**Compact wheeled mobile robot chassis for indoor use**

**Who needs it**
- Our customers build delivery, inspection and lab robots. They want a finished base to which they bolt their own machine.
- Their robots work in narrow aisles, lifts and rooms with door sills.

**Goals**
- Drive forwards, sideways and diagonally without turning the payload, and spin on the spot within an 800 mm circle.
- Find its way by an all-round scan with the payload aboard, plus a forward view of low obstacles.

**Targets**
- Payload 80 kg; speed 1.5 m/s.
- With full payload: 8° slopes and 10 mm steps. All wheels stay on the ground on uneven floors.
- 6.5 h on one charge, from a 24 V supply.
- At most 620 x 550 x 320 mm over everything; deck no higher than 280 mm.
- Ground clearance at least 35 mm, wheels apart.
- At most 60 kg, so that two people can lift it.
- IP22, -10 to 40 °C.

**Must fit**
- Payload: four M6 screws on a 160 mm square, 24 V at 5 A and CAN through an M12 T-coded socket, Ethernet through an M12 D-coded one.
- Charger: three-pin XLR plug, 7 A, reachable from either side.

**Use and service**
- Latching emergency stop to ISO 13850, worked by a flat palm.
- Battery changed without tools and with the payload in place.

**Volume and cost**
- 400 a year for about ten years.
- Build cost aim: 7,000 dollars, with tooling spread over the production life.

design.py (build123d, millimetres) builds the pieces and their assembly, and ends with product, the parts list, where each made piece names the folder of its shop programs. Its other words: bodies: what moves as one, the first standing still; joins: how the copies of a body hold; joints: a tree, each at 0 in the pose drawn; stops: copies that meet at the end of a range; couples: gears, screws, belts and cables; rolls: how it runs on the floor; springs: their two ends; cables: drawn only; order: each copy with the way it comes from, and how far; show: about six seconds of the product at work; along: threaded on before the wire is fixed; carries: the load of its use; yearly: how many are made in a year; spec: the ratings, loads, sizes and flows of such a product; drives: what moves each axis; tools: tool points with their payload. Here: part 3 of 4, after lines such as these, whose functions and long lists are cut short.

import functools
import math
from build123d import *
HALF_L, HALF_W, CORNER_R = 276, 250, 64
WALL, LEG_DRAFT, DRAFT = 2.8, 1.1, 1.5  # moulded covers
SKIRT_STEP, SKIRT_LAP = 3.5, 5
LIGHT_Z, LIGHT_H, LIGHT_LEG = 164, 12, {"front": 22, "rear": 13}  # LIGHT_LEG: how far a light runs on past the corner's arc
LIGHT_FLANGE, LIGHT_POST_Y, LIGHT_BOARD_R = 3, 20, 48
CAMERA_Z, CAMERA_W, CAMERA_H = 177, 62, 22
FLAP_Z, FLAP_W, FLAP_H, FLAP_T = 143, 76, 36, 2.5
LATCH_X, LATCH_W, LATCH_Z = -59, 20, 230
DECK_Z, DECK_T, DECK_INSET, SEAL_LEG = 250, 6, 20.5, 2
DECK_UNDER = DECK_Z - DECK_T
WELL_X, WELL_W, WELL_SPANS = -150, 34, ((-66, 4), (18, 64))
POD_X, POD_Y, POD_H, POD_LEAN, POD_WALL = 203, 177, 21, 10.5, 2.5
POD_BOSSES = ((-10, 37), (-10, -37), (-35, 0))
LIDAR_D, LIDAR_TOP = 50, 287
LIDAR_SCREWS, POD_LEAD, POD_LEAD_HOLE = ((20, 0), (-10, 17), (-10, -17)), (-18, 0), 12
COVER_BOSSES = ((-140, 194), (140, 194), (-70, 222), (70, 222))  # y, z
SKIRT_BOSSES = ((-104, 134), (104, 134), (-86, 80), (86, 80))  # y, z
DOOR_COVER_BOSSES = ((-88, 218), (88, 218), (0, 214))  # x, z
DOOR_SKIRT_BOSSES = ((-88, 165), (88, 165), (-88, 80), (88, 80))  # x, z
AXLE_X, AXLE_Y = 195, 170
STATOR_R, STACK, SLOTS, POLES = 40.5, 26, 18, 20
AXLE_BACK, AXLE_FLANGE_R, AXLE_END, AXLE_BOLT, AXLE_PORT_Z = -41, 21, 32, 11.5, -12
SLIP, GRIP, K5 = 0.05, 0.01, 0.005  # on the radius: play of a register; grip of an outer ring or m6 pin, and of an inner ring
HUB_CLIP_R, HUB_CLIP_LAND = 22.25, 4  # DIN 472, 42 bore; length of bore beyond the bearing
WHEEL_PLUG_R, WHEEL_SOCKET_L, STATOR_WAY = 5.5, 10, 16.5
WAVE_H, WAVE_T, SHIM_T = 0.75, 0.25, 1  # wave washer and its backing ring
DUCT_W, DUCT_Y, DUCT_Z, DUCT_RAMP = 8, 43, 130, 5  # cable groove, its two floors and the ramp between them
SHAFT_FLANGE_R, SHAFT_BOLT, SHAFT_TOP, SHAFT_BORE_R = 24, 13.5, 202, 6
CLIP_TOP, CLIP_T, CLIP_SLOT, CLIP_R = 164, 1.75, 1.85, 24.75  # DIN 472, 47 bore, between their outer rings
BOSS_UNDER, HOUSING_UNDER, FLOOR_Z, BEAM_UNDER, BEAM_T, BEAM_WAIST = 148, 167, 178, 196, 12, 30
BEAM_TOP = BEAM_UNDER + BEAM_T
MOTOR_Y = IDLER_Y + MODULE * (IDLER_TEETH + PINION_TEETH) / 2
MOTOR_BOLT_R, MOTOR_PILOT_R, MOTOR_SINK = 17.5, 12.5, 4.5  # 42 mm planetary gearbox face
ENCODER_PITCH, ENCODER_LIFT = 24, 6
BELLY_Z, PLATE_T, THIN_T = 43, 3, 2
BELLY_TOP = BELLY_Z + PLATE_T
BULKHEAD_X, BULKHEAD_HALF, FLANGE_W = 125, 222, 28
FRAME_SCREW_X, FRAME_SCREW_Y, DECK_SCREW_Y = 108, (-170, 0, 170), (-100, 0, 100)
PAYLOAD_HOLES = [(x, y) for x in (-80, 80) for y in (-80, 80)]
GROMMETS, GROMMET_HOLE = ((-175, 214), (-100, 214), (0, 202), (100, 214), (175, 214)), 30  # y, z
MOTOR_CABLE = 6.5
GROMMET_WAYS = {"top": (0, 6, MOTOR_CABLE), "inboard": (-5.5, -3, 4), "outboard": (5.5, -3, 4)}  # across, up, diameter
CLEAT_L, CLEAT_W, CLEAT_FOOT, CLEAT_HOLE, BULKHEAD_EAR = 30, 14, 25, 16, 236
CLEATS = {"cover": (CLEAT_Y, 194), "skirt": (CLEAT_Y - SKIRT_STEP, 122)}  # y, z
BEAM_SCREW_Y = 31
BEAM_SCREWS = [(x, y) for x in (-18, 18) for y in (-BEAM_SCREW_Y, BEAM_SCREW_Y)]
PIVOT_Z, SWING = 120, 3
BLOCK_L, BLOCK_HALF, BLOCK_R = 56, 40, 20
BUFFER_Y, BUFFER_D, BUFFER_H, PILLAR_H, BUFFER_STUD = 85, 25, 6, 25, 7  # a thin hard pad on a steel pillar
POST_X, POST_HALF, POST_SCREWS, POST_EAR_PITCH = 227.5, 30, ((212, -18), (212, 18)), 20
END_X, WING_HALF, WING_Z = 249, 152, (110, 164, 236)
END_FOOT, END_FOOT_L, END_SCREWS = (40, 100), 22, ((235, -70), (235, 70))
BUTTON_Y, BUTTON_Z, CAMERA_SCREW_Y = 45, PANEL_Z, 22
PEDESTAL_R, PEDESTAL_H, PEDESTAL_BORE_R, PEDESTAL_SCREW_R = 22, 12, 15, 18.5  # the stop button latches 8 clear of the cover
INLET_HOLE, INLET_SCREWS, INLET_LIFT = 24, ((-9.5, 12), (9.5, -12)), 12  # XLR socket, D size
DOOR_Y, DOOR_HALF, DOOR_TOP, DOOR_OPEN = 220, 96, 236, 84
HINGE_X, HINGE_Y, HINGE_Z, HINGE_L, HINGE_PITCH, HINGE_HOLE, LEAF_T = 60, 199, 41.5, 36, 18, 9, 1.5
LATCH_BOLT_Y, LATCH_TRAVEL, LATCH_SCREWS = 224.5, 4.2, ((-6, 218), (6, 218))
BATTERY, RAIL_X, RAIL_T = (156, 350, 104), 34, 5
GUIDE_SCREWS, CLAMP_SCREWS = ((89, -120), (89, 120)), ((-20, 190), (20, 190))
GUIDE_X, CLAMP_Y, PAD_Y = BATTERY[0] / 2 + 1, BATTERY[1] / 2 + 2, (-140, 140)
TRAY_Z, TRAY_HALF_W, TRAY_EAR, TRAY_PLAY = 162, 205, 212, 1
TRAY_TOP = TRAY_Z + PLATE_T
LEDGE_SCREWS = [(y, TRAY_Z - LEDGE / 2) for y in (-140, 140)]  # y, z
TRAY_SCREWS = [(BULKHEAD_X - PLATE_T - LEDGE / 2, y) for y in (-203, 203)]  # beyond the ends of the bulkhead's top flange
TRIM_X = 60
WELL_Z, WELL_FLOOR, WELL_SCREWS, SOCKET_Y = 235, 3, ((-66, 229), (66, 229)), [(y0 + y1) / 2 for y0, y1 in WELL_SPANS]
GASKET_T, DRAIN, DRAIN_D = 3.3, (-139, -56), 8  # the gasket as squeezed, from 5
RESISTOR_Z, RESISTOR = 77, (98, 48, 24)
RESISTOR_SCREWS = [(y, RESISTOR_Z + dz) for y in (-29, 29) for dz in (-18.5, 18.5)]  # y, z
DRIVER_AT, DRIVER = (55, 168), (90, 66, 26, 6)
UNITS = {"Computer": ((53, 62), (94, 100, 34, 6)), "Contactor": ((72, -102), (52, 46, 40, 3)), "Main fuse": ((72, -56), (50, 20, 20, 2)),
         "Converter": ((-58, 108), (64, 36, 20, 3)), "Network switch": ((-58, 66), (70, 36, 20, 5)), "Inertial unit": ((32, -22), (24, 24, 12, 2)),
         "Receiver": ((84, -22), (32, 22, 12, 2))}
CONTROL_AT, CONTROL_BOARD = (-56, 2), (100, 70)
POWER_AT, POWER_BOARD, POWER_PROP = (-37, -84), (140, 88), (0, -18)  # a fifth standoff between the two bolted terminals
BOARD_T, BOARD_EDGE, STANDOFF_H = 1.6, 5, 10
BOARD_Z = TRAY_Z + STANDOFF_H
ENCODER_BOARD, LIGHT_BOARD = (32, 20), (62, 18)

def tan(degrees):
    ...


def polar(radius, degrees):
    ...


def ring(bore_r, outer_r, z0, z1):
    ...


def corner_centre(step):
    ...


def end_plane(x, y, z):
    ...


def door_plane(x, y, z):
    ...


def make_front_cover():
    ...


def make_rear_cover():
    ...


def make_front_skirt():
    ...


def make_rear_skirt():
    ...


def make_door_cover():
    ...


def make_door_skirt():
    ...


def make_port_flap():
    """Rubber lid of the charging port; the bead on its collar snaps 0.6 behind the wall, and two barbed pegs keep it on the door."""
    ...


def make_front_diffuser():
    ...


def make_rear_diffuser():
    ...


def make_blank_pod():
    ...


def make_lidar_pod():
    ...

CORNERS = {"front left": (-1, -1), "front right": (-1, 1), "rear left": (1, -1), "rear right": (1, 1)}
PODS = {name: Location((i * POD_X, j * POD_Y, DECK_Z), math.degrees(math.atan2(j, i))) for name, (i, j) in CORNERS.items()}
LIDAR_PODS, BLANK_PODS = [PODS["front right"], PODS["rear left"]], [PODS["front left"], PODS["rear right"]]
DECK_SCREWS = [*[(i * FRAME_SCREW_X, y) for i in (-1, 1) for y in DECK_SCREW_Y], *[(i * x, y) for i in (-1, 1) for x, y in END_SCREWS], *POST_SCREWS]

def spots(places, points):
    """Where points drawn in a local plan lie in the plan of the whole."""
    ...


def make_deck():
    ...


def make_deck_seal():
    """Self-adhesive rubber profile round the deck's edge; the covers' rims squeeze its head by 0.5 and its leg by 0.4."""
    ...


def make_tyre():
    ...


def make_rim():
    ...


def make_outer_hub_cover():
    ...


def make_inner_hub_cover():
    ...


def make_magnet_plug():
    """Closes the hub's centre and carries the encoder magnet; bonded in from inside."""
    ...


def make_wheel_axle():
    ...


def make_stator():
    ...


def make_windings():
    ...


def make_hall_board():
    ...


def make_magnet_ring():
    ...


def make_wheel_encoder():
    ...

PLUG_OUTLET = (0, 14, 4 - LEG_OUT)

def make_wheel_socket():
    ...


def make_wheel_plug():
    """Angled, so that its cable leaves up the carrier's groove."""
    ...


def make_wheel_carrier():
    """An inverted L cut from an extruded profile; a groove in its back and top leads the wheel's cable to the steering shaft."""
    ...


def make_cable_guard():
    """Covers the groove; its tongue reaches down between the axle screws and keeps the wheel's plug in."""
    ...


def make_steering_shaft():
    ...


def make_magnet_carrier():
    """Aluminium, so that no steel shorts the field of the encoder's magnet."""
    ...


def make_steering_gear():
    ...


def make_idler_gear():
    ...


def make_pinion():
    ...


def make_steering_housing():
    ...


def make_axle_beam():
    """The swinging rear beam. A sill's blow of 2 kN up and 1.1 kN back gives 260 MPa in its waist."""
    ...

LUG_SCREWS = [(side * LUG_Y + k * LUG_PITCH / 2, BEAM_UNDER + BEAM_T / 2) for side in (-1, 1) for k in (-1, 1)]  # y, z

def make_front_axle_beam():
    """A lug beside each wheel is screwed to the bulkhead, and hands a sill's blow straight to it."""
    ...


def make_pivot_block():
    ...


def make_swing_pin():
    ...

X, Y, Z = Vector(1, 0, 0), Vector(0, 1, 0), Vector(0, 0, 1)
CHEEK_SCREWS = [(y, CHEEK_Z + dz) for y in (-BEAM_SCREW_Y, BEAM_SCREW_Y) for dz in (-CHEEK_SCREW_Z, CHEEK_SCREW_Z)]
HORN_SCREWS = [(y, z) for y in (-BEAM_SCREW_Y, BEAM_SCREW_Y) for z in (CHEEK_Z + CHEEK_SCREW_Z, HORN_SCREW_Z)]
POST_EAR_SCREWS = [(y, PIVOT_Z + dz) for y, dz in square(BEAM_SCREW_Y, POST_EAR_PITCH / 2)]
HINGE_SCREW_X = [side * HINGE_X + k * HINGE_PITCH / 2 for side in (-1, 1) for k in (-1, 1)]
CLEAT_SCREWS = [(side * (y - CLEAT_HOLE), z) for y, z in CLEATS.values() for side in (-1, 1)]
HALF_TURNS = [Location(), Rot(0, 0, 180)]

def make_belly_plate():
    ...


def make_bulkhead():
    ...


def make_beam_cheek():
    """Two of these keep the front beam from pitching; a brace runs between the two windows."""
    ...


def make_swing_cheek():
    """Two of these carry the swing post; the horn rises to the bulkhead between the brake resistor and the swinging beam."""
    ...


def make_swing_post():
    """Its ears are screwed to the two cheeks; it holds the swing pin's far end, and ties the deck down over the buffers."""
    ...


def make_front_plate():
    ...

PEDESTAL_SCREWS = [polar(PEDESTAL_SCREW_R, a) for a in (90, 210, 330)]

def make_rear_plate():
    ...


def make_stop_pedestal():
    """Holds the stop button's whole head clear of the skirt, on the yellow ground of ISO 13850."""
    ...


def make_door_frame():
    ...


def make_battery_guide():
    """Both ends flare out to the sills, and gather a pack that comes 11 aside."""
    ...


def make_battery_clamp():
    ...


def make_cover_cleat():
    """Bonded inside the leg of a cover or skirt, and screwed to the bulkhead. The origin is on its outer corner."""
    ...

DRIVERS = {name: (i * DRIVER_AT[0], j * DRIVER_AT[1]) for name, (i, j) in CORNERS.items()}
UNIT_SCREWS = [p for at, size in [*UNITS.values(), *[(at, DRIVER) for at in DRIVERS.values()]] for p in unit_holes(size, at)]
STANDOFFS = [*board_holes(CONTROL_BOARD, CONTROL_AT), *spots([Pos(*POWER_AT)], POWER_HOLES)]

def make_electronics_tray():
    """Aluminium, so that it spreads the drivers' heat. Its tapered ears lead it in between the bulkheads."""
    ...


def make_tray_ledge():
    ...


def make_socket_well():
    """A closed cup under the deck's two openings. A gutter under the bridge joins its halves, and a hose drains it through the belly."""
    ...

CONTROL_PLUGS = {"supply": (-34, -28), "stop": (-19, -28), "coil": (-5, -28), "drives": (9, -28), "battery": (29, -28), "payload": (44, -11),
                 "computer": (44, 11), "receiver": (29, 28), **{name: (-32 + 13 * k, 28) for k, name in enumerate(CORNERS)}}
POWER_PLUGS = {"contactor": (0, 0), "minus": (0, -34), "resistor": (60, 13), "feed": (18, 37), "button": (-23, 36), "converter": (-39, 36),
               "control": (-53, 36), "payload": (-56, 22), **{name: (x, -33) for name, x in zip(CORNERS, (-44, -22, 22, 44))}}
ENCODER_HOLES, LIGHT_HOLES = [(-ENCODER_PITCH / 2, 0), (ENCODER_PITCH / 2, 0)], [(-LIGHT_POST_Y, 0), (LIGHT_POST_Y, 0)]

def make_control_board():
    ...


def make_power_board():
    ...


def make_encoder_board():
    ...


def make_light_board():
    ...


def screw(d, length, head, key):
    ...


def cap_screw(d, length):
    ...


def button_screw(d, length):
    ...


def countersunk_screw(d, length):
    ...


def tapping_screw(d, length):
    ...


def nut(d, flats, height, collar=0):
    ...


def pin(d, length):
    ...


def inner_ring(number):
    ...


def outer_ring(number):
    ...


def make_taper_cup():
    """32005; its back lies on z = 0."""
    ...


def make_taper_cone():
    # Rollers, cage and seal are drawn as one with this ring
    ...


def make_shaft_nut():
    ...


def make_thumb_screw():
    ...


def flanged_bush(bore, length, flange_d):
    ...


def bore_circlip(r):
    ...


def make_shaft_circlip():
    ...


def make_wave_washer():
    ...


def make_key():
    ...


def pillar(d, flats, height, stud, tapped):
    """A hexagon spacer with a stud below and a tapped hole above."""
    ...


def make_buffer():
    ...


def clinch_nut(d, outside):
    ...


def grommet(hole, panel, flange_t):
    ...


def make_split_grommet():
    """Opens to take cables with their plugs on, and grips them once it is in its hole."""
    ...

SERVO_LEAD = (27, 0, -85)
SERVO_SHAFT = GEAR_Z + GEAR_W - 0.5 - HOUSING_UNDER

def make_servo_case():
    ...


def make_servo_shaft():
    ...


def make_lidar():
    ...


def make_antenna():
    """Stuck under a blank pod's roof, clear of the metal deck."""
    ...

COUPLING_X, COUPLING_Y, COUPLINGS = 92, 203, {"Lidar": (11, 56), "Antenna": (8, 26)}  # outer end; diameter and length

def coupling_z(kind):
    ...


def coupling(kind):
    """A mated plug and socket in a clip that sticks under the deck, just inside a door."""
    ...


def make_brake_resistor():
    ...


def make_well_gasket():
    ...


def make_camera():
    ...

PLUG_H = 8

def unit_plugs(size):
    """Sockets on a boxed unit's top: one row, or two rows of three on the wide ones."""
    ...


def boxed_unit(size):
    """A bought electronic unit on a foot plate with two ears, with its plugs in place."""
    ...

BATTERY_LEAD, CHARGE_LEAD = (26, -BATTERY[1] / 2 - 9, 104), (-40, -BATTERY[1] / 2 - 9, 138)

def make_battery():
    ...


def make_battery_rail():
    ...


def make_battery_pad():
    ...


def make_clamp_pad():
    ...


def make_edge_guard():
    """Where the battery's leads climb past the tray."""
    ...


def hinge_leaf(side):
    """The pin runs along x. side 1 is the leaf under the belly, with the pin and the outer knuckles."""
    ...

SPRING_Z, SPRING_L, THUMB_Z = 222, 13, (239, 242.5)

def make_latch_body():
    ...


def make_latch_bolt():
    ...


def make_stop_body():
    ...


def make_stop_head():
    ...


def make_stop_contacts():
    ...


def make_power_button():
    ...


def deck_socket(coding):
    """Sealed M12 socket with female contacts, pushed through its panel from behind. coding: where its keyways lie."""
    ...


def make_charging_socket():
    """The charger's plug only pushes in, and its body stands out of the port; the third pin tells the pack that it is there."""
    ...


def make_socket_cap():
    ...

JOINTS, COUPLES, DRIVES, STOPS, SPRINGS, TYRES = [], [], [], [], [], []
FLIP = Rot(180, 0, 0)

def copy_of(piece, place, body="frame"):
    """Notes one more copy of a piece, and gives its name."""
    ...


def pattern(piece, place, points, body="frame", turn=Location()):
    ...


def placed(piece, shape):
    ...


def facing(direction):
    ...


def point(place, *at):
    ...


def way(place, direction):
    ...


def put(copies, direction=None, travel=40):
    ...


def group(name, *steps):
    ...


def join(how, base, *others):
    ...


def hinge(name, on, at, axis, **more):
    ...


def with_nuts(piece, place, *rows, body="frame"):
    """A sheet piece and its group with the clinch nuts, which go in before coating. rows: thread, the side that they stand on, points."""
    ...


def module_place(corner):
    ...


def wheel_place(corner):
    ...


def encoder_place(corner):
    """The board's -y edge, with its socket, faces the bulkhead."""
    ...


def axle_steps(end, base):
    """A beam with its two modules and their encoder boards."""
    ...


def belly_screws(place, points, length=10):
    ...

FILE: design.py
def frame_steps():
    here, wall, foot = Location(), BULKHEAD_X - PLATE_T, BELLY_TOP + PLATE_T
    belly, base = with_nuts("Belly plate", here, (4, -Z, [(x, y, BELLY_Z) for x, y in spots(HALF_TURNS, [*GUIDE_SCREWS, *CLAMP_SCREWS])]),
                            (4, Z, [(x, side * (HINGE_Y - HINGE_HOLE), BELLY_TOP) for x in HINGE_SCREW_X for side in (-1, 1)]))
    rails = pattern("Battery rail", here, [(side * RAIL_X, 0, BELLY_TOP) for side in (-1, 1)])
    join("glue", belly, *rails)
    steps = [put(base), put(rails, Z)]
    for end, resistor_nuts in zip(HALF_TURNS, ([(4, -X, [(wall, y, z) for y, z in RESISTOR_SCREWS])], [])):
        bulkhead, upright = with_nuts("Bulkhead", end, (5, Z, [(FRAME_SCREW_X, y, foot) for y in FRAME_SCREW_Y]),
                                      (5, -Z, [(FRAME_SCREW_X, y, DECK_UNDER - PLATE_T) for y in DECK_SCREW_Y]), *resistor_nuts)
        grommets = [copy_of("Grommet", end * end_plane(wall, y, z).location) for y, z in GROMMETS]
        join("snap", bulkhead, *grommets)
        steps += [put(upright, Z, 220), put(grommets, way(end, X), 150), belly_screws(end, [(FRAME_SCREW_X, y) for y in FRAME_SCREW_Y]),
                  put(copy_of("Tray ledge", end), way(end, -X)),
                  put(pattern("Cap screw M5x12, thread lock", end, [(BULKHEAD_X, y, z) for y, z in LEDGE_SCREWS], turn=facing(X)), way(end, X))]
    steps += [put(copy_of("Brake resistor", here), X, 150),
              put(pattern("Cap screw M4x12, thread lock", here, [(BULKHEAD_X + PLATE_T, y, z) for y, z in RESISTOR_SCREWS], turn=facing(X)), X, 150)]
    for end, piece, screws in zip(HALF_TURNS, ("Swing cheek", "Beam cheek"), (HORN_SCREWS, CHEEK_SCREWS)):
        steps += [put(pattern(piece, here, [(0, -BEAM_SCREW_Y), (0, BEAM_SCREW_Y)]), way(end, X), 150),
                  put(pattern("Cap screw M5x12, thread lock", end, [(wall, y, z) for y, z in screws], turn=facing(-X)), way(end, -X)),
                  belly_screws(end * Pos(AXLE_X, 0, 0), BEAM_SCREWS, 12)]
    return steps


def front_axle_steps():
    here, wall = Location(), BULKHEAD_X - PLATE_T
    beam_screws = [(x - AXLE_X, y) for x, y in BEAM_SCREWS]
    places = [(WELL_X, y, WELL_Z) for y in SOCKET_Y]
    cup, gasket, hose = copy_of("Socket well", here), copy_of("Well gasket", here), copy_of("Drain hose", Pos(*DRAIN))
    sockets = [copy_of(piece, Pos(*at)) for piece, at in zip(("Payload socket", "Ethernet socket"), places)]
    caps = pattern("Socket cap", here, places)
    join("glue", cup, gasket, hose)
    for shell, cap in zip(sockets, caps):
        join("press", shell, cap)
    well = group("socket well", put(cup), put(sockets, -Z), put(pattern("Socket nut", Pos(0, 0, WELL_FLOOR), places), Z), put(caps, Z),
                 put(gasket, Z), put(hose, -Z))
    return [put(group("front axle", *axle_steps("front", "frame")), Z, 260),
            put(pattern("Cap screw M6x12, thread lock", here, [(-wall, y, z) for y, z in LUG_SCREWS], turn=facing(X)), X),
            put(pattern("Cap screw M5x20, thread lock", Pos(0, 0, BEAM_TOP), beam_screws), Z, 60),
            put(well, Z, 220), put(pattern("Cover screw", here, [(-wall, y, z) for y, z in WELL_SCREWS], turn=facing(X)), X)]


def on_pin(piece, x, direction, body="frame"):
    return copy_of(piece, Pos(x, 0, PIVOT_Z) * facing(direction), body)


def lock_nut(x, side):
    return [put(on_pin("Washer M10", x, side * X), side * X), put(on_pin("Lock nut M10", x + 2 * side, side * X), side * X)]


def swing_pin_steps():
    return [put(on_pin("Swing pin", BULKHEAD_X, X), X, 150), *lock_nut(BULKHEAD_X - PLATE_T, -1)]


def swing_steps():
    at = Pos(AXLE_X, 0, 0)
    pivot = copy_of("Pivot block", at, "swing")
    bushes = [on_pin("Swing bush", AXLE_X + side * BLOCK_L / 2, side * X, "swing") for side in (-1, 1)]
    # Pad and deck give about 2 kN a mm: 250 N m a degree, against 5 by which the loaded body's overturning moment grows
    pillars, buffers = (pattern(piece, at, [(0, y, z) for y in (-BUFFER_Y, BUFFER_Y)], "swing")
                        for piece, z in (("Swing stop pillar", BEAM_TOP), ("Swing buffer", BEAM_TOP + PILLAR_H)))
    join("press", pivot, *bushes)  # sold oversize for an H7 bore and drawn as fitted
    hinge("swing", "frame", [AXLE_X, 0, PIVOT_Z], X, range=[-SWING, SWING], holds_by="load")  # the floor under the rear wheels sets it
    STOPS.extend({"joint": "swing", "at": angle, "between": [buffer, "Deck-1"]} for angle, buffer in zip((-SWING, SWING), buffers))
    axle = group("rear axle", *axle_steps("rear", "swing"), put(group("pivot", put(pivot), put(bushes[0], -X), put(bushes[1], X)), -Z, 220),
                 put(pattern("Cap screw M5x20, thread lock", at * Pos(0, 0, BEAM_TOP), BEAM_SCREWS, "swing"), Z), put(pillars, Z), put(buffers, Z))
    _, post = with_nuts("Swing post", Location(), (5, -Z, [(*p, DECK_UNDER - PLATE_T) for p in POST_SCREWS]))
    return [put(axle, X, 150), put(on_pin("Washer M16", POST_X - 3, X), X), put(post, X, 80),
            put(pattern("Cap screw M5x12, thread lock", Location(), [(POST_X + PLATE_T, y, z) for y, z in POST_EAR_SCREWS], turn=facing(X)), X),
            *lock_nut(POST_X + PLATE_T, 1)]


def electrics_steps():
    here, top = Location(), Pos(0, 0, TRAY_TOP)
    tray, bare = with_nuts("Electronics tray", here, (4, -Z, [(*p, TRAY_Z) for p in UNIT_SCREWS]))
    guards = pattern("Edge guard", here, [(-TRIM_X, 0), (TRIM_X, 0)])
    standoffs, pads = pattern("Board standoff", Pos(0, 0, TRAY_Z), STANDOFFS), pattern("Battery pad", here, [(0, y) for y in PAD_Y])
    join("press", tray, *standoffs)  # clinched like the nuts
    join("glue", tray, *guards, *pads)
    units = [*UNITS.items(), *[("Servo driver", (at, DRIVER)) for at in DRIVERS.values()]]
    loaded = group("electronics", put(bare), put(standoffs, -Z), put(pads, -Z), put(guards, -Y),
                   put([copy_of(piece, top * Pos(*at)) for piece, (at, _) in units], Z),
                   put(pattern("Button screw M4x8, nylon patch", top * Pos(0, 0, THIN_T), UNIT_SCREWS), Z, 70),
                   put([copy_of("Control board", Pos(*CONTROL_AT, BOARD_Z)), copy_of("Power board", Pos(*POWER_AT, BOARD_Z))], Z, 70),
                   put(pattern("Button screw M3x5, thread lock", Pos(0, 0, BOARD_Z + BOARD_T), STANDOFFS), Z, 70))
    steps = []
    for side in HALF_TURNS:
        steps += [put(copy_of("Battery guide", side), Z, 220),
                  put(pattern("Button screw M4x8, nylon patch", side * Pos(0, 0, BELLY_TOP + THIN_T), GUIDE_SCREWS), Z, 220)]
    return [*steps, *clamp_steps(HALF_TURNS[0], "Button screw M4x8, nylon patch"), put(loaded, -Y, 450),
            put(pattern("Cap screw M4x12, thread lock", top, spots(HALF_TURNS, TRAY_SCREWS)), Z, 100), put(copy_of("Battery", here), -Y, 450),
            *clamp_steps(HALF_TURNS[1], "Thumb screw, nylon patch")]


def clamp_steps(side, screw_piece):
    """The right clamp is the pack's end stop; the left one is undone by hand, from above, in the open doorway."""
    clamp, pad = copy_of("Battery clamp", side), copy_of("Clamp pad", side)
    join("glue", clamp, pad)
    return [put(group(f"{clamp} with pad", put(clamp), put(pad, way(side, -Y))), way(side, Y), 60),
            put(pattern(screw_piece, side * Pos(0, 0, BELLY_TOP + THIN_T), CLAMP_SCREWS), Z, 20)]


def light_place(corner):
    """The centre of a corner's arc at the height of its light, with +x outward."""
    i, j = CORNERS[corner]
    x, y = corner_centre(SKIRT_STEP * (i > 0))
    along, across = polar(1, 45 - LEG_DRAFT / 2)
    return Location((i * x, j * y, LIGHT_Z), math.degrees(math.atan2(j * across, i * along)))

def end_steps(end):
    """The nose or the tail, built on its plate and slid on as one."""
    at, name, wall = HALF_TURNS[end == "front"], end.title(), END_X - THIN_T
    out, back = way(at, X), way(at, -X)
    _, plate = with_nuts(f"{name} plate", at, (5, Z, [(*p, BELLY_TOP + THIN_T) for p in END_SCREWS]),
                         (5, -Z, [(*p, DECK_UNDER - THIN_T) for p in END_SCREWS]))
    shells = {}
    for kind in ("skirt", "cover"):
        shell, (y, z) = copy_of(f"{name} {kind}", at), CLEATS[kind]
        shells[shell] = [put(shell)]
        for side, turn in ((1, Location()), (-1, FLIP)):
            cleat, fitting = with_nuts("Cover cleat", at * Pos(BULKHEAD_X, side * y, z) * turn, (4, X, [(THIN_T, -CLEAT_HOLE, 0)]))
            join("glue", shell, cleat)
            shells[shell].append(put(fitting, way(at, -side * Y)))
    lit = "Front cover-1" if end == "front" else "Rear skirt-1"
    for corner in (f"{end} left", f"{end} right"):
        lens_at = light_place(corner)
        lens, board_at, inward = copy_of(f"{name} diffuser", lens_at), lens_at * end_plane(LIGHT_BOARD_R - BOARD_T, 0, 0).location, way(lens_at, -X)
        join("glue", lit, lens)
        shells[lit].append(put(group(f"{corner} light", put(lens), put(copy_of("Light board", board_at), inward),
                                     put(pattern("Light screw", board_at, LIGHT_HOLES, turn=FLIP), inward)), inward, 170))
    steps = [put(plate), *[put(group(f"{shell} fitted out", *fitting), out, 180) for shell, fitting in shells.items()],
             put(pattern("Cover screw", at, [(wall, y, z) for y, z in (*COVER_BOSSES, *SKIRT_BOSSES)], turn=facing(-X)), back, 160)]
    if end == "front":
        steps += [put(copy_of("Depth camera", at * end_plane(END_X, 0, CAMERA_Z).location), out),
                  put(pattern("Button screw M3x5, thread lock", at, [(wall, y, CAMERA_Z) for y in (-CAMERA_SCREW_Y, CAMERA_SCREW_Y)],
                              turn=facing(-X)), back, 160)]
    else:
        foot_at, power_at = (end_plane(END_X, y, BUTTON_Z).location for y in (-BUTTON_Y, BUTTON_Y))
        stop_at, behind = foot_at * Pos(0, 0, PEDESTAL_H), Pos(0, 0, -THIN_T)
        stop = [copy_of("Emergency stop button body", stop_at), copy_of("Emergency stop button head", stop_at, "stop button")]
        JOINTS.append({"name": "stop button", "type": "slide", "on": "frame", "moves": "stop button", "at": point(stop_at, 0, 0, 27), "axis": back,
                       "range": [0, 4], "holds_by": stop})
        button = group("stop button on its pedestal", put(copy_of("Stop pedestal", foot_at)), put(stop, out),
                       put(copy_of("Panel nut", stop_at * behind * FLIP), back))
        steps += [put(button, out), put(pattern("Pedestal screw, nylon patch", foot_at * behind, PEDESTAL_SCREWS, turn=FLIP), back, 160),
                  put(copy_of("Power button", power_at), out, 60), put(copy_of("Panel nut", power_at * behind * FLIP), back, 160),
                  put(copy_of("Emergency stop button contacts", stop_at), back, 160)]
    return [put(group("nose" if end == "front" else "tail", *steps), out, 180), belly_screws(at, END_SCREWS),
            put(pattern("Button screw M4x8, nylon patch", at, [(BULKHEAD_X - PLATE_T, y, z) for y, z in CLEAT_SCREWS], turn=facing(-X)), back)]


def deck_steps():
    here, under = Location(), Pos(0, 0, -DECK_T)
    deck, seal = copy_of("Deck", here), copy_of("Deck seal", here)
    join("glue", deck, seal)
    grommets, caps = [copy_of("Deck grommet", at * under * Pos(*POD_LEAD)) for at in BLANK_PODS], []
    join("snap", deck, *grommets)
    for k, at in enumerate(BLANK_PODS, 1):
        pod, antenna = copy_of("Blank pod", at), copy_of("Antenna", at)
        join("glue", pod, antenna)
        caps.append(put(group(f"antenna pod {k}", put(pod), put(antenna, -Z)), Z, 60))
    couplings = [copy_of(f"{kind} coupling", Pos(i * (COUPLING_X - COUPLINGS[kind][1] / 2), i * j * COUPLING_Y, 0))
                 for kind, j in (("Lidar", -1), ("Antenna", 1)) for i in (-1, 1)]
    join("glue", deck, *couplings)
    lid = group("deck", put(deck), put(seal, Z), put(couplings, -Z), put(grommets, Z), put([copy_of("Lidar", at) for at in LIDAR_PODS], Z),
                put([s for at in LIDAR_PODS for s in pattern("Lidar screw, nylon patch", at * under, LIDAR_SCREWS, turn=FLIP)], -Z),
                put([copy_of("Lidar gasket", at) for at in LIDAR_PODS], Z),
                put(pattern("Blanking screw, nylon patch", Pos(0, 0, DECK_Z), PAYLOAD_HOLES), Z),
                put([copy_of("Lidar pod", at) for at in LIDAR_PODS], Z, 60), *caps,
                put([s for at in PODS.values() for s in pattern("Pod screw", at * under, POD_BOSSES, turn=FLIP)], -Z))
    return [put(lid, Z), put(pattern("Deck screw, nylon patch", Pos(0, 0, DECK_Z), DECK_SCREWS), Z, 60)]


def door_steps(side):
    at, door, latch, wall = HALF_TURNS[side == "right"], f"{side} door", f"{side} latch", THIN_T - DOOR_Y
    out, back = way(at, -Y), way(at, Y)
    _, frame = with_nuts("Door frame", at, (4, Z, [(x, -HINGE_Y - HINGE_HOLE, BELLY_Z + THIN_T) for x in HINGE_SCREW_X]), body=door)
    inlet = at * door_plane(0, DOOR_Y + INLET_LIFT, FLAP_Z).location
    skirt, cover, body = (copy_of(piece, at, door) for piece in ("Door skirt", "Door cover", "Latch body"))
    bolt, spring = copy_of("Latch bolt", at, latch), copy_of("Latch spring", at * Pos(LATCH_X, -LATCH_BOLT_Y, SPRING_Z), door)
    flap = copy_of("Port flap", at * door_plane(0, HALF_W - SKIRT_STEP - FLAP_T, FLAP_Z).location, door)
    join("snap", skirt, flap)
    hinge(door, "frame", point(at, 0, -HINGE_Y, HINGE_Z), way(at, X), range=[0, DOOR_OPEN], after={latch: LATCH_TRAVEL}, holds_by=[bolt, "Deck-1"])  # open, it lies on the floor
    JOINTS.append({"name": latch, "type": "slide", "on": door, "moves": latch, "at": point(at, LATCH_X, -LATCH_BOLT_Y, THUMB_Z[0]),
                   "axis": [0, 0, -1], "range": [0, LATCH_TRAVEL]})
    SPRINGS.append({"copy": spring, "from": [door, point(at, LATCH_X, -LATCH_BOLT_Y, SPRING_Z)],
                    "to": [latch, point(at, LATCH_X, -LATCH_BOLT_Y, SPRING_Z + SPRING_L)]})
    panel = group(door, put(frame), put(pattern("Socket pillar", inlet * Pos(0, 0, -INLET_LIFT), INLET_SCREWS, door), out),
                  put(copy_of("Charging socket", inlet, door), out),
                  put(pattern("Button screw M3x5, thread lock", inlet * Pos(0, 0, THIN_T), INLET_SCREWS, door), out),
                  put([body, bolt, spring], out),
                  put(pattern("Button screw M3x5, thread lock", at, [(LATCH_X + x, wall, z) for x, z in LATCH_SCREWS], door, facing(Y)), back),
                  put(skirt, out), put(cover, out),
                  put(pattern("Cover screw", at, [(x, wall, z) for x, z in (*DOOR_COVER_BOSSES, *DOOR_SKIRT_BOSSES)], door, facing(Y)), back),
                  put(flap, out))
    steps = [{"put": [panel], "path": [[0, 0, -LATCH_TRAVEL], way(at, -80 * Y)]}]
    for x in (-HINGE_X, HINGE_X):
        steps.append(put([copy_of(piece, at * Pos(x, -HINGE_Y, HINGE_Z), on)
                          for piece, on in (("Hinge frame leaf", "frame"), ("Hinge door leaf", door))], -Z, 60))
    for on, y in (("frame", HINGE_HOLE - HINGE_Y), (door, -HINGE_HOLE - HINGE_Y)):
        steps.append(put(pattern("Button screw M4x8, nylon patch", at, [(x, y, HINGE_Z) for x in HINGE_SCREW_X], on, FLIP), -Z, 60))
    return steps


STEPS = [*frame_steps(), *swing_pin_steps(), *front_axle_steps(), *electrics_steps(), *swing_steps(), *end_steps("front"), *end_steps("rear"),
         *deck_steps(), *door_steps("left"), *door_steps("right")]


# ================================================================ Harness
def lead(d, corners, finish="black rubber"):
    """A cable through corners [x, y, z] or (body, [x, y, z]), each rounded to a little over three diameters."""
    stops = [(c[0], Vector(*c[1])) if isinstance(c[0], str) else ("frame", Vector(*c)) for c in corners]
    ways = [(b[1] - a[1]).normalized() for a, b in zip(stops, stops[1:])]
    through = [(*stops[0], ways[0])]
    for (body, at), before, after in zip(stops[1:], ways, ways[1:]):
        reach = 3.1 * d * tan(before.get_angle(after) / 2)
        through += [(body, at - before * reach, before), (body, at + after * reach, after)] if reach > 0.5 else [(body, at, after)]
    through.append((*stops[-1], ways[-1]))
    return {"d": d, "finish": finish, "through": [[body, [round(v, 2) for v in at], [round(v, 3) for v in along]] for body, at, along in through]}


def unit_plug(name, k):
    at, size = (DRIVERS[name], DRIVER) if name in DRIVERS else UNITS[name]
    x, y = unit_plugs(size)[k]
    return [at[0] + x, at[1] + y, TRAY_TOP + size[2] + PLUG_H]


def driver_plug(corner, outward, outer_row):
    i, j = CORNERS[corner]
    return unit_plug(corner, 1 + i * outward + 3 * (outer_row == (j > 0)))


def control_plug(name):
    return [CONTROL_AT[0] + CONTROL_PLUGS[name][0], CONTROL_AT[1] + CONTROL_PLUGS[name][1], BOARD_Z + BOARD_T]


def power_plug(name):
    return [POWER_AT[0] + POWER_PLUGS[name][0], POWER_AT[1] + POWER_PLUGS[name][1], BOARD_Z + BOARD_T]


def down_to(plug, z):
    return [[*plug[:2], z], plug]


def jumper(d, start, end, z, *by, finish="black rubber"):
    return lead(d, [start, [*start[:2], z], *[[*p, z] for p in by], *down_to(end, z)], finish)


def through_wall(i, j, grommet_at, name, before=138, behind=108):
    """The straight run through one way of a bulkhead's grommet."""
    (y, z), (across, up, _) = grommet_at, GROMMET_WAYS[name]
    return [[i * x, j * (y + across), z + up] for x in (before, behind)]


def corner_cables(corner):
    at, (i, j), steer = module_place(corner), CORNERS[corner], f"{corner} steering"
    base, (inner, outer) = "swing" if i > 0 else "frame", GROMMETS[-2:]

    def here(*points):
        return [[i * x, j * y, z] for x, y, z in points]

    hub, duct = wheel_place(corner), -PLUG_OUTLET[2]
    in_hub = [(0, AXLE_BACK + WHEEL_SOCKET_L), (0, AXLE_PORT_Z), (STATOR_WAY, AXLE_PORT_Z), (STATOR_WAY, STACK / 2 + 2.5), (25.5, STACK / 2 + 2.5)]
    in_leg = [(steer, p) for p in (point(hub, *PLUG_OUTLET), point(at, 0, duct, DUCT_Z + 10), point(at, 0, -2.5, DUCT_Z - 1.7))]
    # A third of a metre of free cable, coiled three quarters round the axis, takes full lock at 360 degrees a metre
    twist_loop = here(*[(AXLE_X + x, AXLE_Y + y, 224) for x, y in ((0, 0), (0, -41), (41, -41), (41, 40), (-17, 40))])
    servo_lead = here(*[(x, AXLE_Y - MOTOR_Y, HOUSING_UNDER + SERVO_LEAD[2]) for x in (AXLE_X - SERVO_LEAD[0], 147)])
    encoder_lead = [point(encoder_place(corner), 0, -y, BOARD_T + 2) for y in (ENCODER_BOARD[1] / 2 - 1, 20)] + here((158, 124, 222))
    lamp = point(light_place(corner), LIGHT_BOARD_R - BOARD_T - 2, 0, LIGHT_BOARD[1] / 2 - 1)
    return [lead(2, [(steer, point(hub, x, 0, z)) for x, z in in_hub]),
            lead(MOTOR_CABLE, [*in_leg, *[(base, p) for p in twist_loop], *through_wall(i, j, outer, "top", 140, 115.5),
                               *down_to(driver_plug(corner, 1, True), 220)]),
            lead(MOTOR_CABLE, [*[(base, p) for p in servo_lead], *through_wall(i, j, inner, "top", 147, 97),
                               *down_to(driver_plug(corner, 1, False), 220)]),
            lead(4, [*[(base, p) for p in encoder_lead], *through_wall(i, j, inner, "outboard"), *here((60, 120, 226)),
                     *down_to(driver_plug(corner, 0, False), 226)], "grey plastic"),
            lead(4, [lamp, [*lamp[:2], 230], *here((170, 216, 230)), *through_wall(i, j, outer, "outboard"), *here((75, 168, 226)),
                     *down_to(control_plug(corner), 226)], "white plastic"),
            jumper(7, power_plug(corner), driver_plug(corner, -1, i > 0 or j < 0), 225 + 3.5 * i, finish="red plastic")]


def other_cables():
    cables, red, blue, yellow, (middle, inner, outer) = [], "red plastic", "blue plastic", "yellow plastic", GROMMETS[-3:]
    # The deck's four leads pass over the bulkheads' open shoulders and part at couplings behind the doors, so the deck lifts off free
    for k, (at, i) in enumerate(zip(LIDAR_PODS, (-1, 1)), 1):
        (x, y, z), side, level = point(at, *POD_LEAD, -DECK_T - 2), -i * COUPLING_Y, coupling_z("Lidar")
        cables += [lead(4, [[x, y, z], [x, y, 227], [i * 145, side, level], [i * COUPLING_X, side, level]], blue),
                   lead(4, [[i * (COUPLING_X - COUPLINGS["Lidar"][1]), side, level], [i * 8, side, level],
                            *down_to(unit_plug("Network switch", k), level)], blue)]
    for at, i, plug in zip(BLANK_PODS, (-1, 1), (unit_plug("Receiver", 1), unit_plug("Computer", 5))):
        (x, y, _), z, side, level = point(at, *POD_LEAD, 0), POD_H - POD_WALL - 1.5, i * COUPLING_Y, coupling_z("Antenna")
        cables += [lead(2, [point(at, -5, 0, z), [x, y, DECK_Z + z], [x, y, 234], [i * 145, side, level], [i * COUPLING_X, side, level]]),
                   lead(2, [[i * (COUPLING_X - COUPLINGS["Antenna"][1]), side, level], [i * 40, side, level], *down_to(plug, level + 2)])]
    cables.append(lead(4, [[-END_X, 0, CAMERA_Z], [-163, 0, CAMERA_Z], *through_wall(-1, 1, middle, "outboard"), [-60, 10, 230],
                           *down_to(unit_plug("Computer", 0), 230)]))
    for y, plug in zip(SOCKET_Y, (power_plug("payload"), unit_plug("Network switch", 0))):
        j = math.copysign(1, y)
        cables.append(lead(4, [[WELL_X, y, WELL_Z - 13], [WELL_X, y, 206], [WELL_X, j * 94.5, 211], through_wall(-1, j, inner, "inboard")[1],
                               *down_to(plug, 211)], blue))
    cables.append(lead(3, [[WELL_X, SOCKET_Y[0] + 3, WELL_Z - 13], [WELL_X, SOCKET_Y[0] + 3, 199], *through_wall(-1, 1, middle, "inboard"),
                           *down_to(control_plug("payload"), 205)], yellow))
    for j, rise, plug in ((-1, PEDESTAL_H, control_plug("stop")), (1, 0, power_plug("button"))):
        cables.append(lead(4, [[END_X + rise - 28, j * BUTTON_Y, BUTTON_Z], [158, j * BUTTON_Y, BUTTON_Z], [158, j * BUTTON_Y, 199],
                               *through_wall(1, j, middle, "outboard", 158, 112), [60, j * 4, 216], *down_to(plug, 216)], yellow))
    x = BULKHEAD_X + RESISTOR[2] / 2
    cables.append(lead(MOTOR_CABLE, [[x, RESISTOR[0] / 2, RESISTOR_Z], [x, 71, RESISTOR_Z], [x, 71, 122], [x, 20, 122],
                                     *through_wall(1, 1, middle, "top", 147, 100), *down_to(power_plug("resistor"), 208)], "white plastic"))
    x, y, z = CHARGE_LEAD
    for door, j, run, dz in (("left door", -1, [[-90, y, 76], [-90, y, z - 6]], -6),
                             ("right door", 1, [[-100, -y, 76], [-100, 140, 56], [-100, y, 56], [-100, y, z]], 0)):
        # The charging leads bend beside the hinges, clear of the pack's way out
        on_door = [(door, [px, j * (DOOR_Y - inset), pz]) for px, inset, pz in ((0.5 - INLET_HOLE / 2, 6, FLAP_Z), (-76, 8, FLAP_Z), (-76, 8, 76))]
        cables.append(lead(4, [*on_door, *run, [x, y, z + dz]], red))
    cables.append(lead(4, [[x, y, z + 6], [-TRIM_X, y, z + 6], [-TRIM_X, -210, z + 6], [-TRIM_X, -210, 214], *down_to(control_plug("battery"), 214)],
                       yellow))
    x, y, z = BATTERY_LEAD
    for dx, dz, plug, finish in ((-5, 8, power_plug("minus"), "black rubber"), (5, -8, unit_plug("Main fuse", 1), red)):
        cables.append(lead(8, [[x, y, z + dz], [TRIM_X + dx, y, z + dz], [TRIM_X + dx, -212, 150], [TRIM_X + dx, -212, 224], *down_to(plug, 224)],
                           finish))
    cables += [jumper(8, unit_plug("Main fuse", 0), unit_plug("Contactor", 2), 238.5, finish=red),
               jumper(8, unit_plug("Contactor", 0), power_plug("contactor"), 238.5, finish=red),
               jumper(4, unit_plug("Main fuse", 0), power_plug("feed"), 216, finish=red),
               jumper(3, control_plug("coil"), unit_plug("Contactor", 1), 228, finish=yellow),
               jumper(3, power_plug("control"), control_plug("supply"), 198, finish=red),
               jumper(4, power_plug("converter"), unit_plug("Converter", 0), 220, finish=red),
               jumper(4, unit_plug("Converter", 2), unit_plug("Computer", 3), 222, finish=red),
               jumper(3, unit_plug("Converter", 1), unit_plug("Network switch", 3), 208, finish=red),
               jumper(4, unit_plug("Network switch", 4), unit_plug("Computer", 4), 228, finish=blue),
               jumper(3, control_plug("computer"), unit_plug("Computer", 2), 222, finish=yellow),
               jumper(3, unit_plug("Inertial unit", 0), unit_plug("Computer", 1), 220),
               jumper(3, unit_plug("Receiver", 0), control_plug("receiver"), 210)]
    bus = ["front left", "rear left", "rear right", "front right"]
    ends = [control_plug("drives"), *[driver_plug(corner, 0, True) for corner in bus]]
    return cables + [jumper(3, a, b, 230, finish=yellow) for a, b in zip(ends, ends[1:])]


if __name__ == "__main__":
    assembly = Compound(children=[
        *placed("Front cover", make_front_cover()),  # Front cover
        *placed("Rear cover", make_rear_cover()),  # Rear cover
        *placed("Front skirt", make_front_skirt()),  # Front skirt
        *placed("Rear skirt", make_rear_skirt()),  # Rear skirt
        *placed("Door cover", make_door_cover()),  # Door cover
        *placed("Door skirt", make_door_skirt()),  # Door skirt
        *placed("Port flap", make_port_flap()),  # Port flap
        *placed("Front diffuser", make_front_diffuser()),  # Front diffuser
        *placed("Rear diffuser", make_rear_diffuser()),  # Rear diffuser
        *placed("Lidar pod", make_lidar_pod()),  # Lidar pod
        *placed("Blank pod", make_blank_pod()),  # Blank pod
        *placed("Deck", make_deck()),  # Deck
        *placed("Tyre", make_tyre()),  # Tyre
        *placed("Rim", make_rim()),  # Rim
        *placed("Outer hub cover", make_outer_hub_cover()),  # Outer hub cover
        *placed("Inner hub cover", make_inner_hub_cover()),  # Inner hub cover
        *placed("Magnet plug", make_magnet_plug()),  # Magnet plug
        *placed("Wheel axle", make_wheel_axle()),  # Wheel axle
        *placed("Wheel carrier", make_wheel_carrier()),  # Wheel carrier
        *placed("Cable guard", make_cable_guard()),  # Cable guard
        *placed("Steering shaft", make_steering_shaft()),  # Steering shaft
        *placed("Steering gear", make_steering_gear()),  # Steering gear
        *placed("Idler gear", make_idler_gear()),  # Idler gear
        *placed("Magnet carrier", make_magnet_carrier()),  # Magnet carrier
        *placed("Pinion", make_pinion()),  # Pinion
        *placed("Steering housing", make_steering_housing()),  # Steering housing
        *placed("Axle beam", make_axle_beam()),  # Axle beam
        *placed("Front axle beam", make_front_axle_beam()),  # Front axle beam
        *placed("Pivot block", make_pivot_block()),  # Pivot block
        *placed("Swing pin", make_swing_pin()),  # Swing pin
        *placed("Belly plate", make_belly_plate()),  # Belly plate
        *placed("Bulkhead", make_bulkhead()),  # Bulkhead
        *placed("Beam cheek", make_beam_cheek()),  # Beam cheek
        *placed("Swing cheek", make_swing_cheek()),  # Swing cheek
        *placed("Swing post", make_swing_post()),  # Swing post
        *placed("Front plate", make_front_plate()),  # Front plate
        *placed("Rear plate", make_rear_plate()),  # Rear plate
        *placed("Door frame", make_door_frame()),  # Door frame
        *placed("Battery guide", make_battery_guide()),  # Battery guide
        *placed("Battery clamp", make_battery_clamp()),  # Battery clamp
        *placed("Cover cleat", make_cover_cleat()),  # Cover cleat
        *placed("Socket well", make_socket_well()),  # Socket well
        *placed("Electronics tray", make_electronics_tray()),  # Electronics tray
        *placed("Tray ledge", make_tray_ledge()),  # Tray ledge
        *placed("Stop pedestal", make_stop_pedestal()),  # Stop pedestal
        *placed("Control board", make_control_board()),  # Control board
        *placed("Power board", make_power_board()),  # Power board
        *placed("Encoder board", make_encoder_board()),  # Encoder board
        *placed("Light board", make_light_board()),  # Light board
        *placed("Hub motor stator", make_stator()),  # Hub motor stator
        *placed("Hub motor windings", make_windings()),  # Hub motor windings
        *placed("Hall board", make_hall_board()),  # Hall board
        *placed("Hub motor rotor magnets", make_magnet_ring()),  # Hub motor rotor magnets
        *placed("Wheel encoder", make_wheel_encoder()),  # Wheel encoder
        *placed("Shaft circlip", make_shaft_circlip()),  # Shaft circlip
        *placed("Shim ring", ring(7.55, 11, 0, SHIM_T)),  # Shim ring
        *placed("Wave washer", make_wave_washer()),  # Wave washer
        *placed("Steering servo case", make_servo_case()),  # Steering servo case
        *placed("Steering servo shaft", make_servo_shaft()),  # Steering servo shaft
        *placed("Circlip", bore_circlip(CLIP_R)),  # Circlip
        *placed("Hub circlip", bore_circlip(HUB_CLIP_R)),  # Hub circlip
        *placed("Wheel socket", make_wheel_socket()),  # Wheel socket
        *placed("Wheel plug", make_wheel_plug()),  # Wheel plug
        *placed("Lead sleeve", ring(2.5, 3 - SLIP, 4, 10.5)),  # Lead sleeve
        *placed("Cable bush", flanged_bush(2 * SHAFT_BORE_R - 2, 8, 15)),  # Cable bush
        *placed("Bearing spacer", ring(12.55, 17.5, 0, CLIP_T)),  # Bearing spacer
        *placed("Shaft washer", ring(10.05, 14, 0, 2)),  # Shaft washer
        *placed("Key", make_key()),  # Key
        *placed("Pinion washer", ring(1.6, 4.5, 0, 0.8)),  # Pinion washer
        *placed("Idler bush", flanged_bush(8, 10, 15)),  # Idler bush
        *placed("Swing bush", flanged_bush(16, 17, 24)),  # Swing bush
        *placed("Swing buffer", make_buffer()),  # Swing buffer
        *placed("Swing stop pillar", pillar(6, 13, PILLAR_H, BUFFER_STUD, 10)),  # Swing stop pillar
        *placed("Encoder standoff", pillar(3, 5.5, ENCODER_LIFT, 6, 4.5)),  # Encoder standoff
        *placed("Socket pillar", pillar(3, 5.5, INLET_LIFT, 6, 6)),  # Socket pillar
        *placed("Lidar coupling", coupling("Lidar")),  # Lidar coupling
        *placed("Antenna coupling", coupling("Antenna")),  # Antenna coupling
        *placed("Brake resistor", make_brake_resistor()),  # Brake resistor
        *placed("Well gasket", make_well_gasket()),  # Well gasket
        *placed("Drain hose", ring(DRAIN_D / 2 + SLIP, DRAIN_D / 2 + 1, BELLY_Z - 2, WELL_Z)),  # Drain hose
        *placed("Antenna", make_antenna()),  # Antenna
        *placed("Grommet", make_split_grommet()),  # Grommet
        *placed("Deck grommet", grommet(POD_LEAD_HOLE, DECK_T, 1.5)),  # Deck grommet
        *placed("Deck seal", make_deck_seal()),  # Deck seal
        *placed("Battery", make_battery()),  # Battery
        *placed("Battery pad", make_battery_pad()),  # Battery pad
        *placed("Battery rail", make_battery_rail()),  # Battery rail
        *placed("Clamp pad", make_clamp_pad()),  # Clamp pad
        *placed("Edge guard", make_edge_guard()),  # Edge guard
        *placed("Servo driver", boxed_unit(DRIVER)),  # Servo driver
        *placed("Computer", boxed_unit(UNITS["Computer"][1])),  # Computer
        *placed("Contactor", boxed_unit(UNITS["Contactor"][1])),  # Contactor
        *placed("Main fuse", boxed_unit(UNITS["Main fuse"][1])),  # Main fuse
        *placed("Converter", boxed_unit(UNITS["Converter"][1])),  # Converter
        *placed("Network switch", boxed_unit(UNITS["Network switch"][1])),  # Network switch
        *placed("Inertial unit", boxed_unit(UNITS["Inertial unit"][1])),  # Inertial unit
        *placed("Receiver", boxed_unit(UNITS["Receiver"][1])),  # Receiver
        *placed("Lidar", make_lidar()),  # Lidar
        *placed("Lidar gasket", ring(LIDAR_D / 2, 28, 17, 19.2)),  # Lidar gasket
        *placed("Depth camera", make_camera()),  # Depth camera
        *placed("Hinge frame leaf", hinge_leaf(1)),  # Hinge frame leaf
        *placed("Hinge door leaf", hinge_leaf(-1)),  # Hinge door leaf
        *placed("Latch body", make_latch_body()),  # Latch body
        *placed("Latch bolt", make_latch_bolt()),  # Latch bolt
        *placed("Latch spring", ring(1.5, 1.9, 0, SPRING_L)),  # Latch spring
        *placed("Emergency stop button body", make_stop_body()),  # Emergency stop button body
        *placed("Emergency stop button head", make_stop_head()),  # Emergency stop button head
        *placed("Emergency stop button contacts", make_stop_contacts()),  # Emergency stop button contacts
        *placed("Power button", make_power_button()),  # Power button
        *placed("Payload socket", deck_socket((0, 90, 180))),  # Payload socket
        *placed("Ethernet socket", deck_socket((90, 180))),  # Ethernet socket
        *placed("Charging socket", make_charging_socket()),  # Charging socket
        *placed("Socket nut", nut(16, 19, 3)),  # Socket nut
        *placed("Socket cap", make_socket_cap()),  # Socket cap
        *placed("Panel nut", nut(16, 19, 3)),  # Panel nut
        *placed("Hub screw, thread lock", cap_screw(3, 8)),  # Hub screw, thread lock
        *placed("Servo screw, thread lock", cap_screw(4, 12)),  # Servo screw, thread lock
        *placed("Cap screw M4x12, thread lock", cap_screw(4, 12)),  # Cap screw M4x12, thread lock
        *placed("Cap screw M5x12, thread lock", cap_screw(5, 12)),  # Cap screw M5x12, thread lock
        *placed("Cap screw M5x20, thread lock", cap_screw(5, 20)),  # Cap screw M5x20, thread lock
        *placed("Cap screw M6x12, thread lock", cap_screw(6, 12)),  # Cap screw M6x12, thread lock
        *placed("Axle screw, thread lock", cap_screw(5, 20)),  # Axle screw, thread lock
        *placed("Button screw M3x5, thread lock", button_screw(3, 5)),  # Button screw M3x5, thread lock
        *placed("Pinion screw, thread lock", button_screw(3, 8)),  # Pinion screw, thread lock
        *placed("Pedestal screw, nylon patch", button_screw(3, 8)),  # Pedestal screw, nylon patch
        *placed("Thumb screw, nylon patch", make_thumb_screw()),  # Thumb screw, nylon patch
        *placed("Lidar screw, nylon patch", button_screw(3, 10)),  # Lidar screw, nylon patch
        *placed("Button screw M4x8, nylon patch", button_screw(4, 8)),  # Button screw M4x8, nylon patch
        *placed("Button screw M5x10, thread lock", button_screw(5, 10)),  # Button screw M5x10, thread lock
        *placed("Button screw M5x12, thread lock", button_screw(5, 12)),  # Button screw M5x12, thread lock
        *placed("Deck screw, nylon patch", countersunk_screw(5, 12)),  # Deck screw, nylon patch
        *placed("Cover screw", tapping_screw(4.2, 13)),  # Cover screw
        *placed("Pod screw", tapping_screw(4.2, 19)),  # Pod screw
        *placed("Light screw", tapping_screw(2.2, 8)),  # Light screw
        *placed("Shaft nut, thread lock", make_shaft_nut()),  # Shaft nut, thread lock
        *placed("Lock nut M10", nut(10, 16, 8.4, 3)),  # Lock nut M10
        *placed("Clinch nut", clinch_nut(5, 8.7)),  # Clinch nut
        *placed("Clinch nut M4", clinch_nut(4, 7.9)),  # Clinch nut M4
        *placed("Blanking screw, nylon patch", screw(6, 6, [(3, 0), (0, 0)], 3)),  # Blanking screw, nylon patch
        *placed("Washer M16", ring(8.5, 15, 0, 3)),  # Washer M16
        *placed("Washer M10", ring(5.25, 10, 0, 2)),  # Washer M10
        *placed("Dowel pin", pin(5, 14)),  # Dowel pin
        *placed("Idler pin", pin(8, 22)),  # Idler pin
        *placed("Encoder magnet", pin(6, 2.5)),  # Encoder magnet
        *placed("Board standoff", ring(1.5, 2.1, 0, STANDOFF_H)),  # Board standoff
        *placed("Bearing 6002 inner ring", inner_ring(6002)),  # Bearing 6002 inner ring
        *placed("Bearing 6002 outer ring", outer_ring(6002)),  # Bearing 6002 outer ring
        *placed("Bearing 6004 inner ring", inner_ring(6004)),  # Bearing 6004 inner ring
        *placed("Bearing 6004 outer ring", outer_ring(6004)),  # Bearing 6004 outer ring
        *placed("Bearing 32005 inner ring", make_taper_cone()),  # Bearing 32005 inner ring
        *placed("Bearing 32005 outer ring", make_taper_cup()),  # Bearing 32005 outer ring
    ])


def made(folder, material, finish):
    return {"folder": folder, "material": material, "finish": finish}


def bought(name, material, finish, grams, **more):
    return {"bought": name, "material": material, "finish": finish, "grams": grams, **more}


def thread(d, start, run, male=False, pitch=None):
    return {"male": male, "d": d, "pitch": pitch or {3: 0.5, 4: 0.7, 6: 1, 16: 1, 20: 1}[d], "from": list(start), "to": list(Vector(start) + run)}


WHITE, BLACK, OPAL = "#ebe8e2 plastic", "#14171f plastic", "#d6e8ff plastic"
ZINC, BLACKENED, POWDER = "zinc steel", "blackened steel", "black paint"
HUB_MOTOR = "frameless outer-rotor torque motor 88 x 26, 24 V 150 W, 5 N m, Hall sensors"
SERVO = "brushless servo gear motor 42 mm, 24 V 60 W, planetary gearbox 16:1, 2.7 N m, 190 rpm, multi-turn encoder"
SERVO_DRIVER = "two-channel brushless servo driver 24 V, 10 A rated, 25 A peak a channel, CAN, shorts the windings when its enable line or supply drops"
TAPER_BEARING = "taper roller bearing 32005, 25 x 47 x 15, greased, with a lip seal on its inner ring"
HINGE = "butt hinge 36 x 32 x 1.5"
LATCH = "sprung slam latch 20 mm with thumb slide"
STOP_BUTTON = "emergency stop mushroom switch for a 16 mm hole, latching, two NC contacts 24 V 3 A"
SPIN_ANGLE = round(math.degrees(math.atan2(AXLE_X, AXLE_Y)))

product = {
    "name": "Four-wheel-steered indoor mobile robot base",
    "yearly": 400,
    "pieces": {
        "Front cover": made("front_cover", "ABS", WHITE),
        "Rear cover": made("rear_cover", "ABS", WHITE),
        "Front skirt": made("front_skirt", "ABS", BLACK),
        "Rear skirt": made("rear_skirt", "ABS", BLACK),
        "Door cover": made("door_cover", "ABS", WHITE),
        "Door skirt": made("door_skirt", "ABS", BLACK),
        "Port flap": made("port_flap", "rubber EPDM", "#14171f rubber"),
        "Front diffuser": made("front_diffuser", "PC", OPAL),
        "Rear diffuser": made("rear_diffuser", "PC", OPAL),
        "Lidar pod": made("lidar_pod", "ABS", BLACK),
        "Blank pod": made("blank_pod", "ABS", BLACK),
        "Deck": made("deck", "aluminium 6061-T6", "#ccd5de paint"),
        "Tyre": made("tyre", "rubber NR", "#2c3036 rubber"),
        "Rim": made("rim", "mild steel S235", ZINC),
        "Outer hub cover": made("outer_hub_cover", "aluminium 6061-T6", "aluminium"),
        "Inner hub cover": made("inner_hub_cover", "aluminium 6061-T6", "aluminium"),
        "Magnet plug": made("magnet_plug", "aluminium 6061-T6", "black anodised"),
        "Wheel axle": made("wheel_axle", "steel C45", BLACKENED),
        "Wheel carrier": made("wheel_carrier", "aluminium 6061-T6", "black anodised"),
        "Cable guard": made("cable_guard", "mild steel S235", POWDER),
        "Steering shaft": made("steering_shaft", "steel C45", BLACKENED),
        "Steering gear": made("steering_gear", "steel C45", BLACKENED),
        "Idler gear": made("idler_gear", "steel C45", BLACKENED),
        "Magnet carrier": made("magnet_carrier", "aluminium 6061-T6", "aluminium"),
        "Pinion": made("pinion", "steel C45", BLACKENED),
        "Steering housing": made("steering_housing", "aluminium 6061-T6", "aluminium"),
        "Axle beam": made("axle_beam", "structural steel S355", ZINC),
        "Front axle beam": made("front_axle_beam", "structural steel S355", ZINC),
        "Pivot block": made("pivot_block", "aluminium 6061-T6", "aluminium"),
        "Swing pin": made("swing_pin", "steel C45", BLACKENED),
        "Belly plate": made("belly_plate", "aluminium 5052-H32", POWDER),
        "Bulkhead": made("bulkhead", "mild steel S235", POWDER),
        "Beam cheek": made("beam_cheek", "aluminium 6061-T6", "aluminium"),
        "Swing cheek": made("swing_cheek", "aluminium 6061-T6", "aluminium"),
        "Swing post": made("swing_post", "mild steel S235", POWDER),

        "Front plate": made("front_plate", "mild steel S235", POWDER),
        "Rear plate": made("rear_plate", "mild steel S235", POWDER),
        "Door frame": made("door_frame", "mild steel S235", POWDER),
        "Battery guide": made("battery_guide", "mild steel S235", POWDER),
        "Battery clamp": made("battery_clamp", "mild steel S235", POWDER),
        "Cover cleat": made("cover_cleat", "mild steel S235", POWDER),
        "Socket well": made("socket_well", "PA12", BLACK),
        "Electronics tray": made("electronics_tray", "aluminium 5052-H32", "aluminium"),
        "Tray ledge": made("tray_ledge", "aluminium 6061-T6", "aluminium"),
        "Stop pedestal": made("stop_pedestal", "aluminium 6061-T6", "yellow paint"),
        "Control board": made("control_board", "FR4", "green plastic"),
        "Power board": made("power_board", "FR4", "green plastic"),
        "Encoder board": made("encoder_board", "FR4", "green plastic"),
        "Light board": made("light_board", "FR4", "green plastic"),
        "Hub motor stator": bought(HUB_MOTOR, "laminated silicon steel", "steel", 520),
        "Hub motor windings": bought(HUB_MOTOR, "copper", "copper", 250),
        "Hall board": bought(HUB_MOTOR, "FR4", "green plastic", 3),
        "Hub motor rotor magnets": bought(HUB_MOTOR, "neodymium magnets", "nickel", 155),
        "Wheel encoder": bought("on-axis magnetic encoder module 10 x 9, 1024 lines, 5 V", "brass", "brass", 3),
        "Shaft circlip": bought("shaft circlip DIN 471 20 x 1.2, groove 19 x 1.3", "spring steel", BLACKENED, 1.3, flexible=True),
        "Shim ring": bought("shim ring DIN 988 15 x 22 x 1", "steel", "bright steel", 1.6),
        "Wave washer": bought("wave spring washer 15 x 22 x 0.25, for 15 mm shaft, 35 N", "spring steel", "bright steel", 0.4, flexible=True),
        "Steering servo case": bought(SERVO, "steel", "black paint", 780,
                                      threads=[thread(4, (*p, 0), -8 * Z) for p in (polar(MOTOR_BOLT_R, a) for a in (45, 135, 225, 315))]),
        "Steering servo shaft": bought(SERVO, "steel", "steel", 20, threads=[thread(3, (0, 0, SERVO_SHAFT), -9 * Z)]),
        "Circlip": bought("bore circlip DIN 472 47 x 1.75, groove 49.5 x 1.85", "spring steel", BLACKENED, 6.5, flexible=True),
        "Hub circlip": bought("bore circlip DIN 472 42 x 1.75, groove 44.5 x 1.85", "spring steel", BLACKENED, 5.4, flexible=True),
        "Wheel socket": bought("keyed round hub motor socket 11 mm, 3 x 20 A and 7 signal contacts", "PA6", "black plastic", 2),
        "Wheel plug": bought("keyed angled hub motor plug 11 mm, 3 x 20 A and 7 signal contacts", "PA6", "black plastic", 4),
        "Lead sleeve": bought("silicone rubber cable sleeve 5 x 6, 6.5 long", "silicone rubber", "black rubber", 0.06),
        "Cable bush": bought("slit nylon cable bush 10 x 12 x 8, flange 15", "PA6", "white plastic", 0.4),
        "Bearing spacer": bought("shim rings DIN 988 25 x 35, about 1.75 in all, picked for 0.02 of preload", "steel", "bright steel", 6.4),
        "Shaft washer": bought("support washer DIN 988 20 x 28 x 2", "steel", "bright steel", 4.7),
        "Key": bought("parallel key DIN 6885 A 6 x 6 x 12", "steel C45", "steel", 3),
        "Pinion washer": bought("large washer ISO 7093 M3 x 9", "steel", ZINC, 0.3),
        "Idler bush": bought("flanged plain bush 8 x 10 x 10, flange 15, plastic", "filled pa6 with solid lubricant", "dark grey plastic", 0.55),
        "Swing bush": bought("flanged plain bush 16 x 18 x 17, flange 24, plastic", "filled pa6 with solid lubricant", "dark grey plastic", 1.6),
        "Swing buffer": bought("stop buffer 25 x 6, polyurethane 90 Shore A on a steel plate, stud M6 x 7", "polyurethane rubber", "black rubber", 11,
                               threads=[thread(6, (0, 0, 0), -BUFFER_STUD * Z, male=True)]),
        "Swing stop pillar": bought("steel hexagon spacer M6 x 25, 13 across flats, with a 7 mm stud", "steel", ZINC, 28,
                                    threads=[thread(6, (0, 0, 0), -BUFFER_STUD * Z, male=True), thread(6, (0, 0, PILLAR_H), -10 * Z)]),
        "Socket pillar": bought("brass pillar M3 x 12 with a 6 mm stud", "brass", "brass", 2.6,
                                threads=[thread(3, (0, 0, 0), -6 * Z, male=True), thread(3, (0, 0, INLET_LIFT), -6 * Z)]),
        "Lidar coupling": bought("M8 cable plug and socket, 8 pins, in a self-adhesive clip", "PA6", "black plastic", 12),
        "Antenna coupling": bought("SMA cable plug and socket in a self-adhesive clip", "brass", "brass", 8),
        "Brake resistor": bought("aluminium-housed braking resistor 1 ohm, size 150, for pulses of 1 kJ", "aluminium", "aluminium", 175),
        "Well gasket": bought("self-adhesive closed-cell EPDM foam strip 4.5 x 5", "foam", "black rubber", 1.2),
        "Drain hose": bought("PVC drain hose 8 x 10", "soft PVC", "clear", 7, flexible=True),
        "Encoder standoff": bought("brass board pillar M3 x 6 with a 6 mm stud", "brass", "brass", 1.4,
                                   threads=[thread(3, (0, 0, 0), -6 * Z, male=True), thread(3, (0, 0, ENCODER_LIFT), -4.5 * Z)]),
        "Grommet": bought("split rubber grommet for a 30 mm hole, 3 mm panel, gripping cables of 6.5, 4 and 4 mm", "rubber", "black rubber", 7),
        "Deck grommet": bought("rubber grommet for a 12 mm hole, 12 x 9.6, 6 mm panel", "rubber", "black rubber", 0.6),
        "Deck seal": bought("self-adhesive EPDM edge profile 4.5 x 6", "rubber EPDM", "black rubber", 45),
        "Battery": bought("LiFePO4 battery pack 24 V 30 Ah, 60 A lasting and 120 A for 10 s, with BMS protection, thermistor, CAN, two fused, "
                          "reverse-blocked charging inputs and a charger interlock contact", "steel", "dark blue paint", 7000),
        "Battery pad": bought("self-adhesive foam pad 120 x 24 x 10 with a slip film", "foam", "black rubber", 3),
        "Battery rail": bought("self-adhesive nylon slide strip 340 x 20 x 5", "PA6", "black plastic", 39),
        "Clamp pad": bought("self-adhesive foam pad 56 x 25 x 3", "foam", "black rubber", 0.5),
        "Edge guard": bought("self-adhesive rubber edge trim for a 3 mm edge, 36 long", "rubber", "black rubber", 0.9),
        "Servo driver": bought(SERVO_DRIVER, "aluminium", "black anodised", 260),
        "Computer": bought("fanless navigation computer 12 V 25 W with CAN, USB, Ethernet and a socket for an outside antenna", "aluminium",
                           "dark grey paint", 520),
        "Contactor": bought("DC contactor 120 A, coil 24 V 3 W, with precharge", "PBT", "black plastic", 210),
        "Main fuse": bought("MIDI fuse 100 A 58 V in its holder", "PBT", "red plastic", 40),
        "Converter": bought("DC-DC converter 24 V to 12 V 5 A", "aluminium", "aluminium", 100),
        "Network switch": bought("Ethernet switch 12 V 3 W, four ports with power out", "aluminium", "dark grey paint", 90),
        "Inertial unit": bought("inertial measurement unit, USB 5 V", "aluminium", "orange paint", 20),
        "Receiver": bought("2.4 GHz radio receiver with a socket for an outside antenna, S.BUS, 5 V", "ABS", "black plastic", 12),
        "Antenna": bought("self-adhesive 2.4 GHz board antenna 40 x 12 with a coaxial lead", "FR4", "black plastic", 1),
        "Lidar": bought("360 degree 2D lidar scanner 12 V 3 W, Ethernet", "PC", "#14161a plastic", 130,
                        threads=[thread(3, (*p, 0), 6 * Z) for p in LIDAR_SCREWS]),
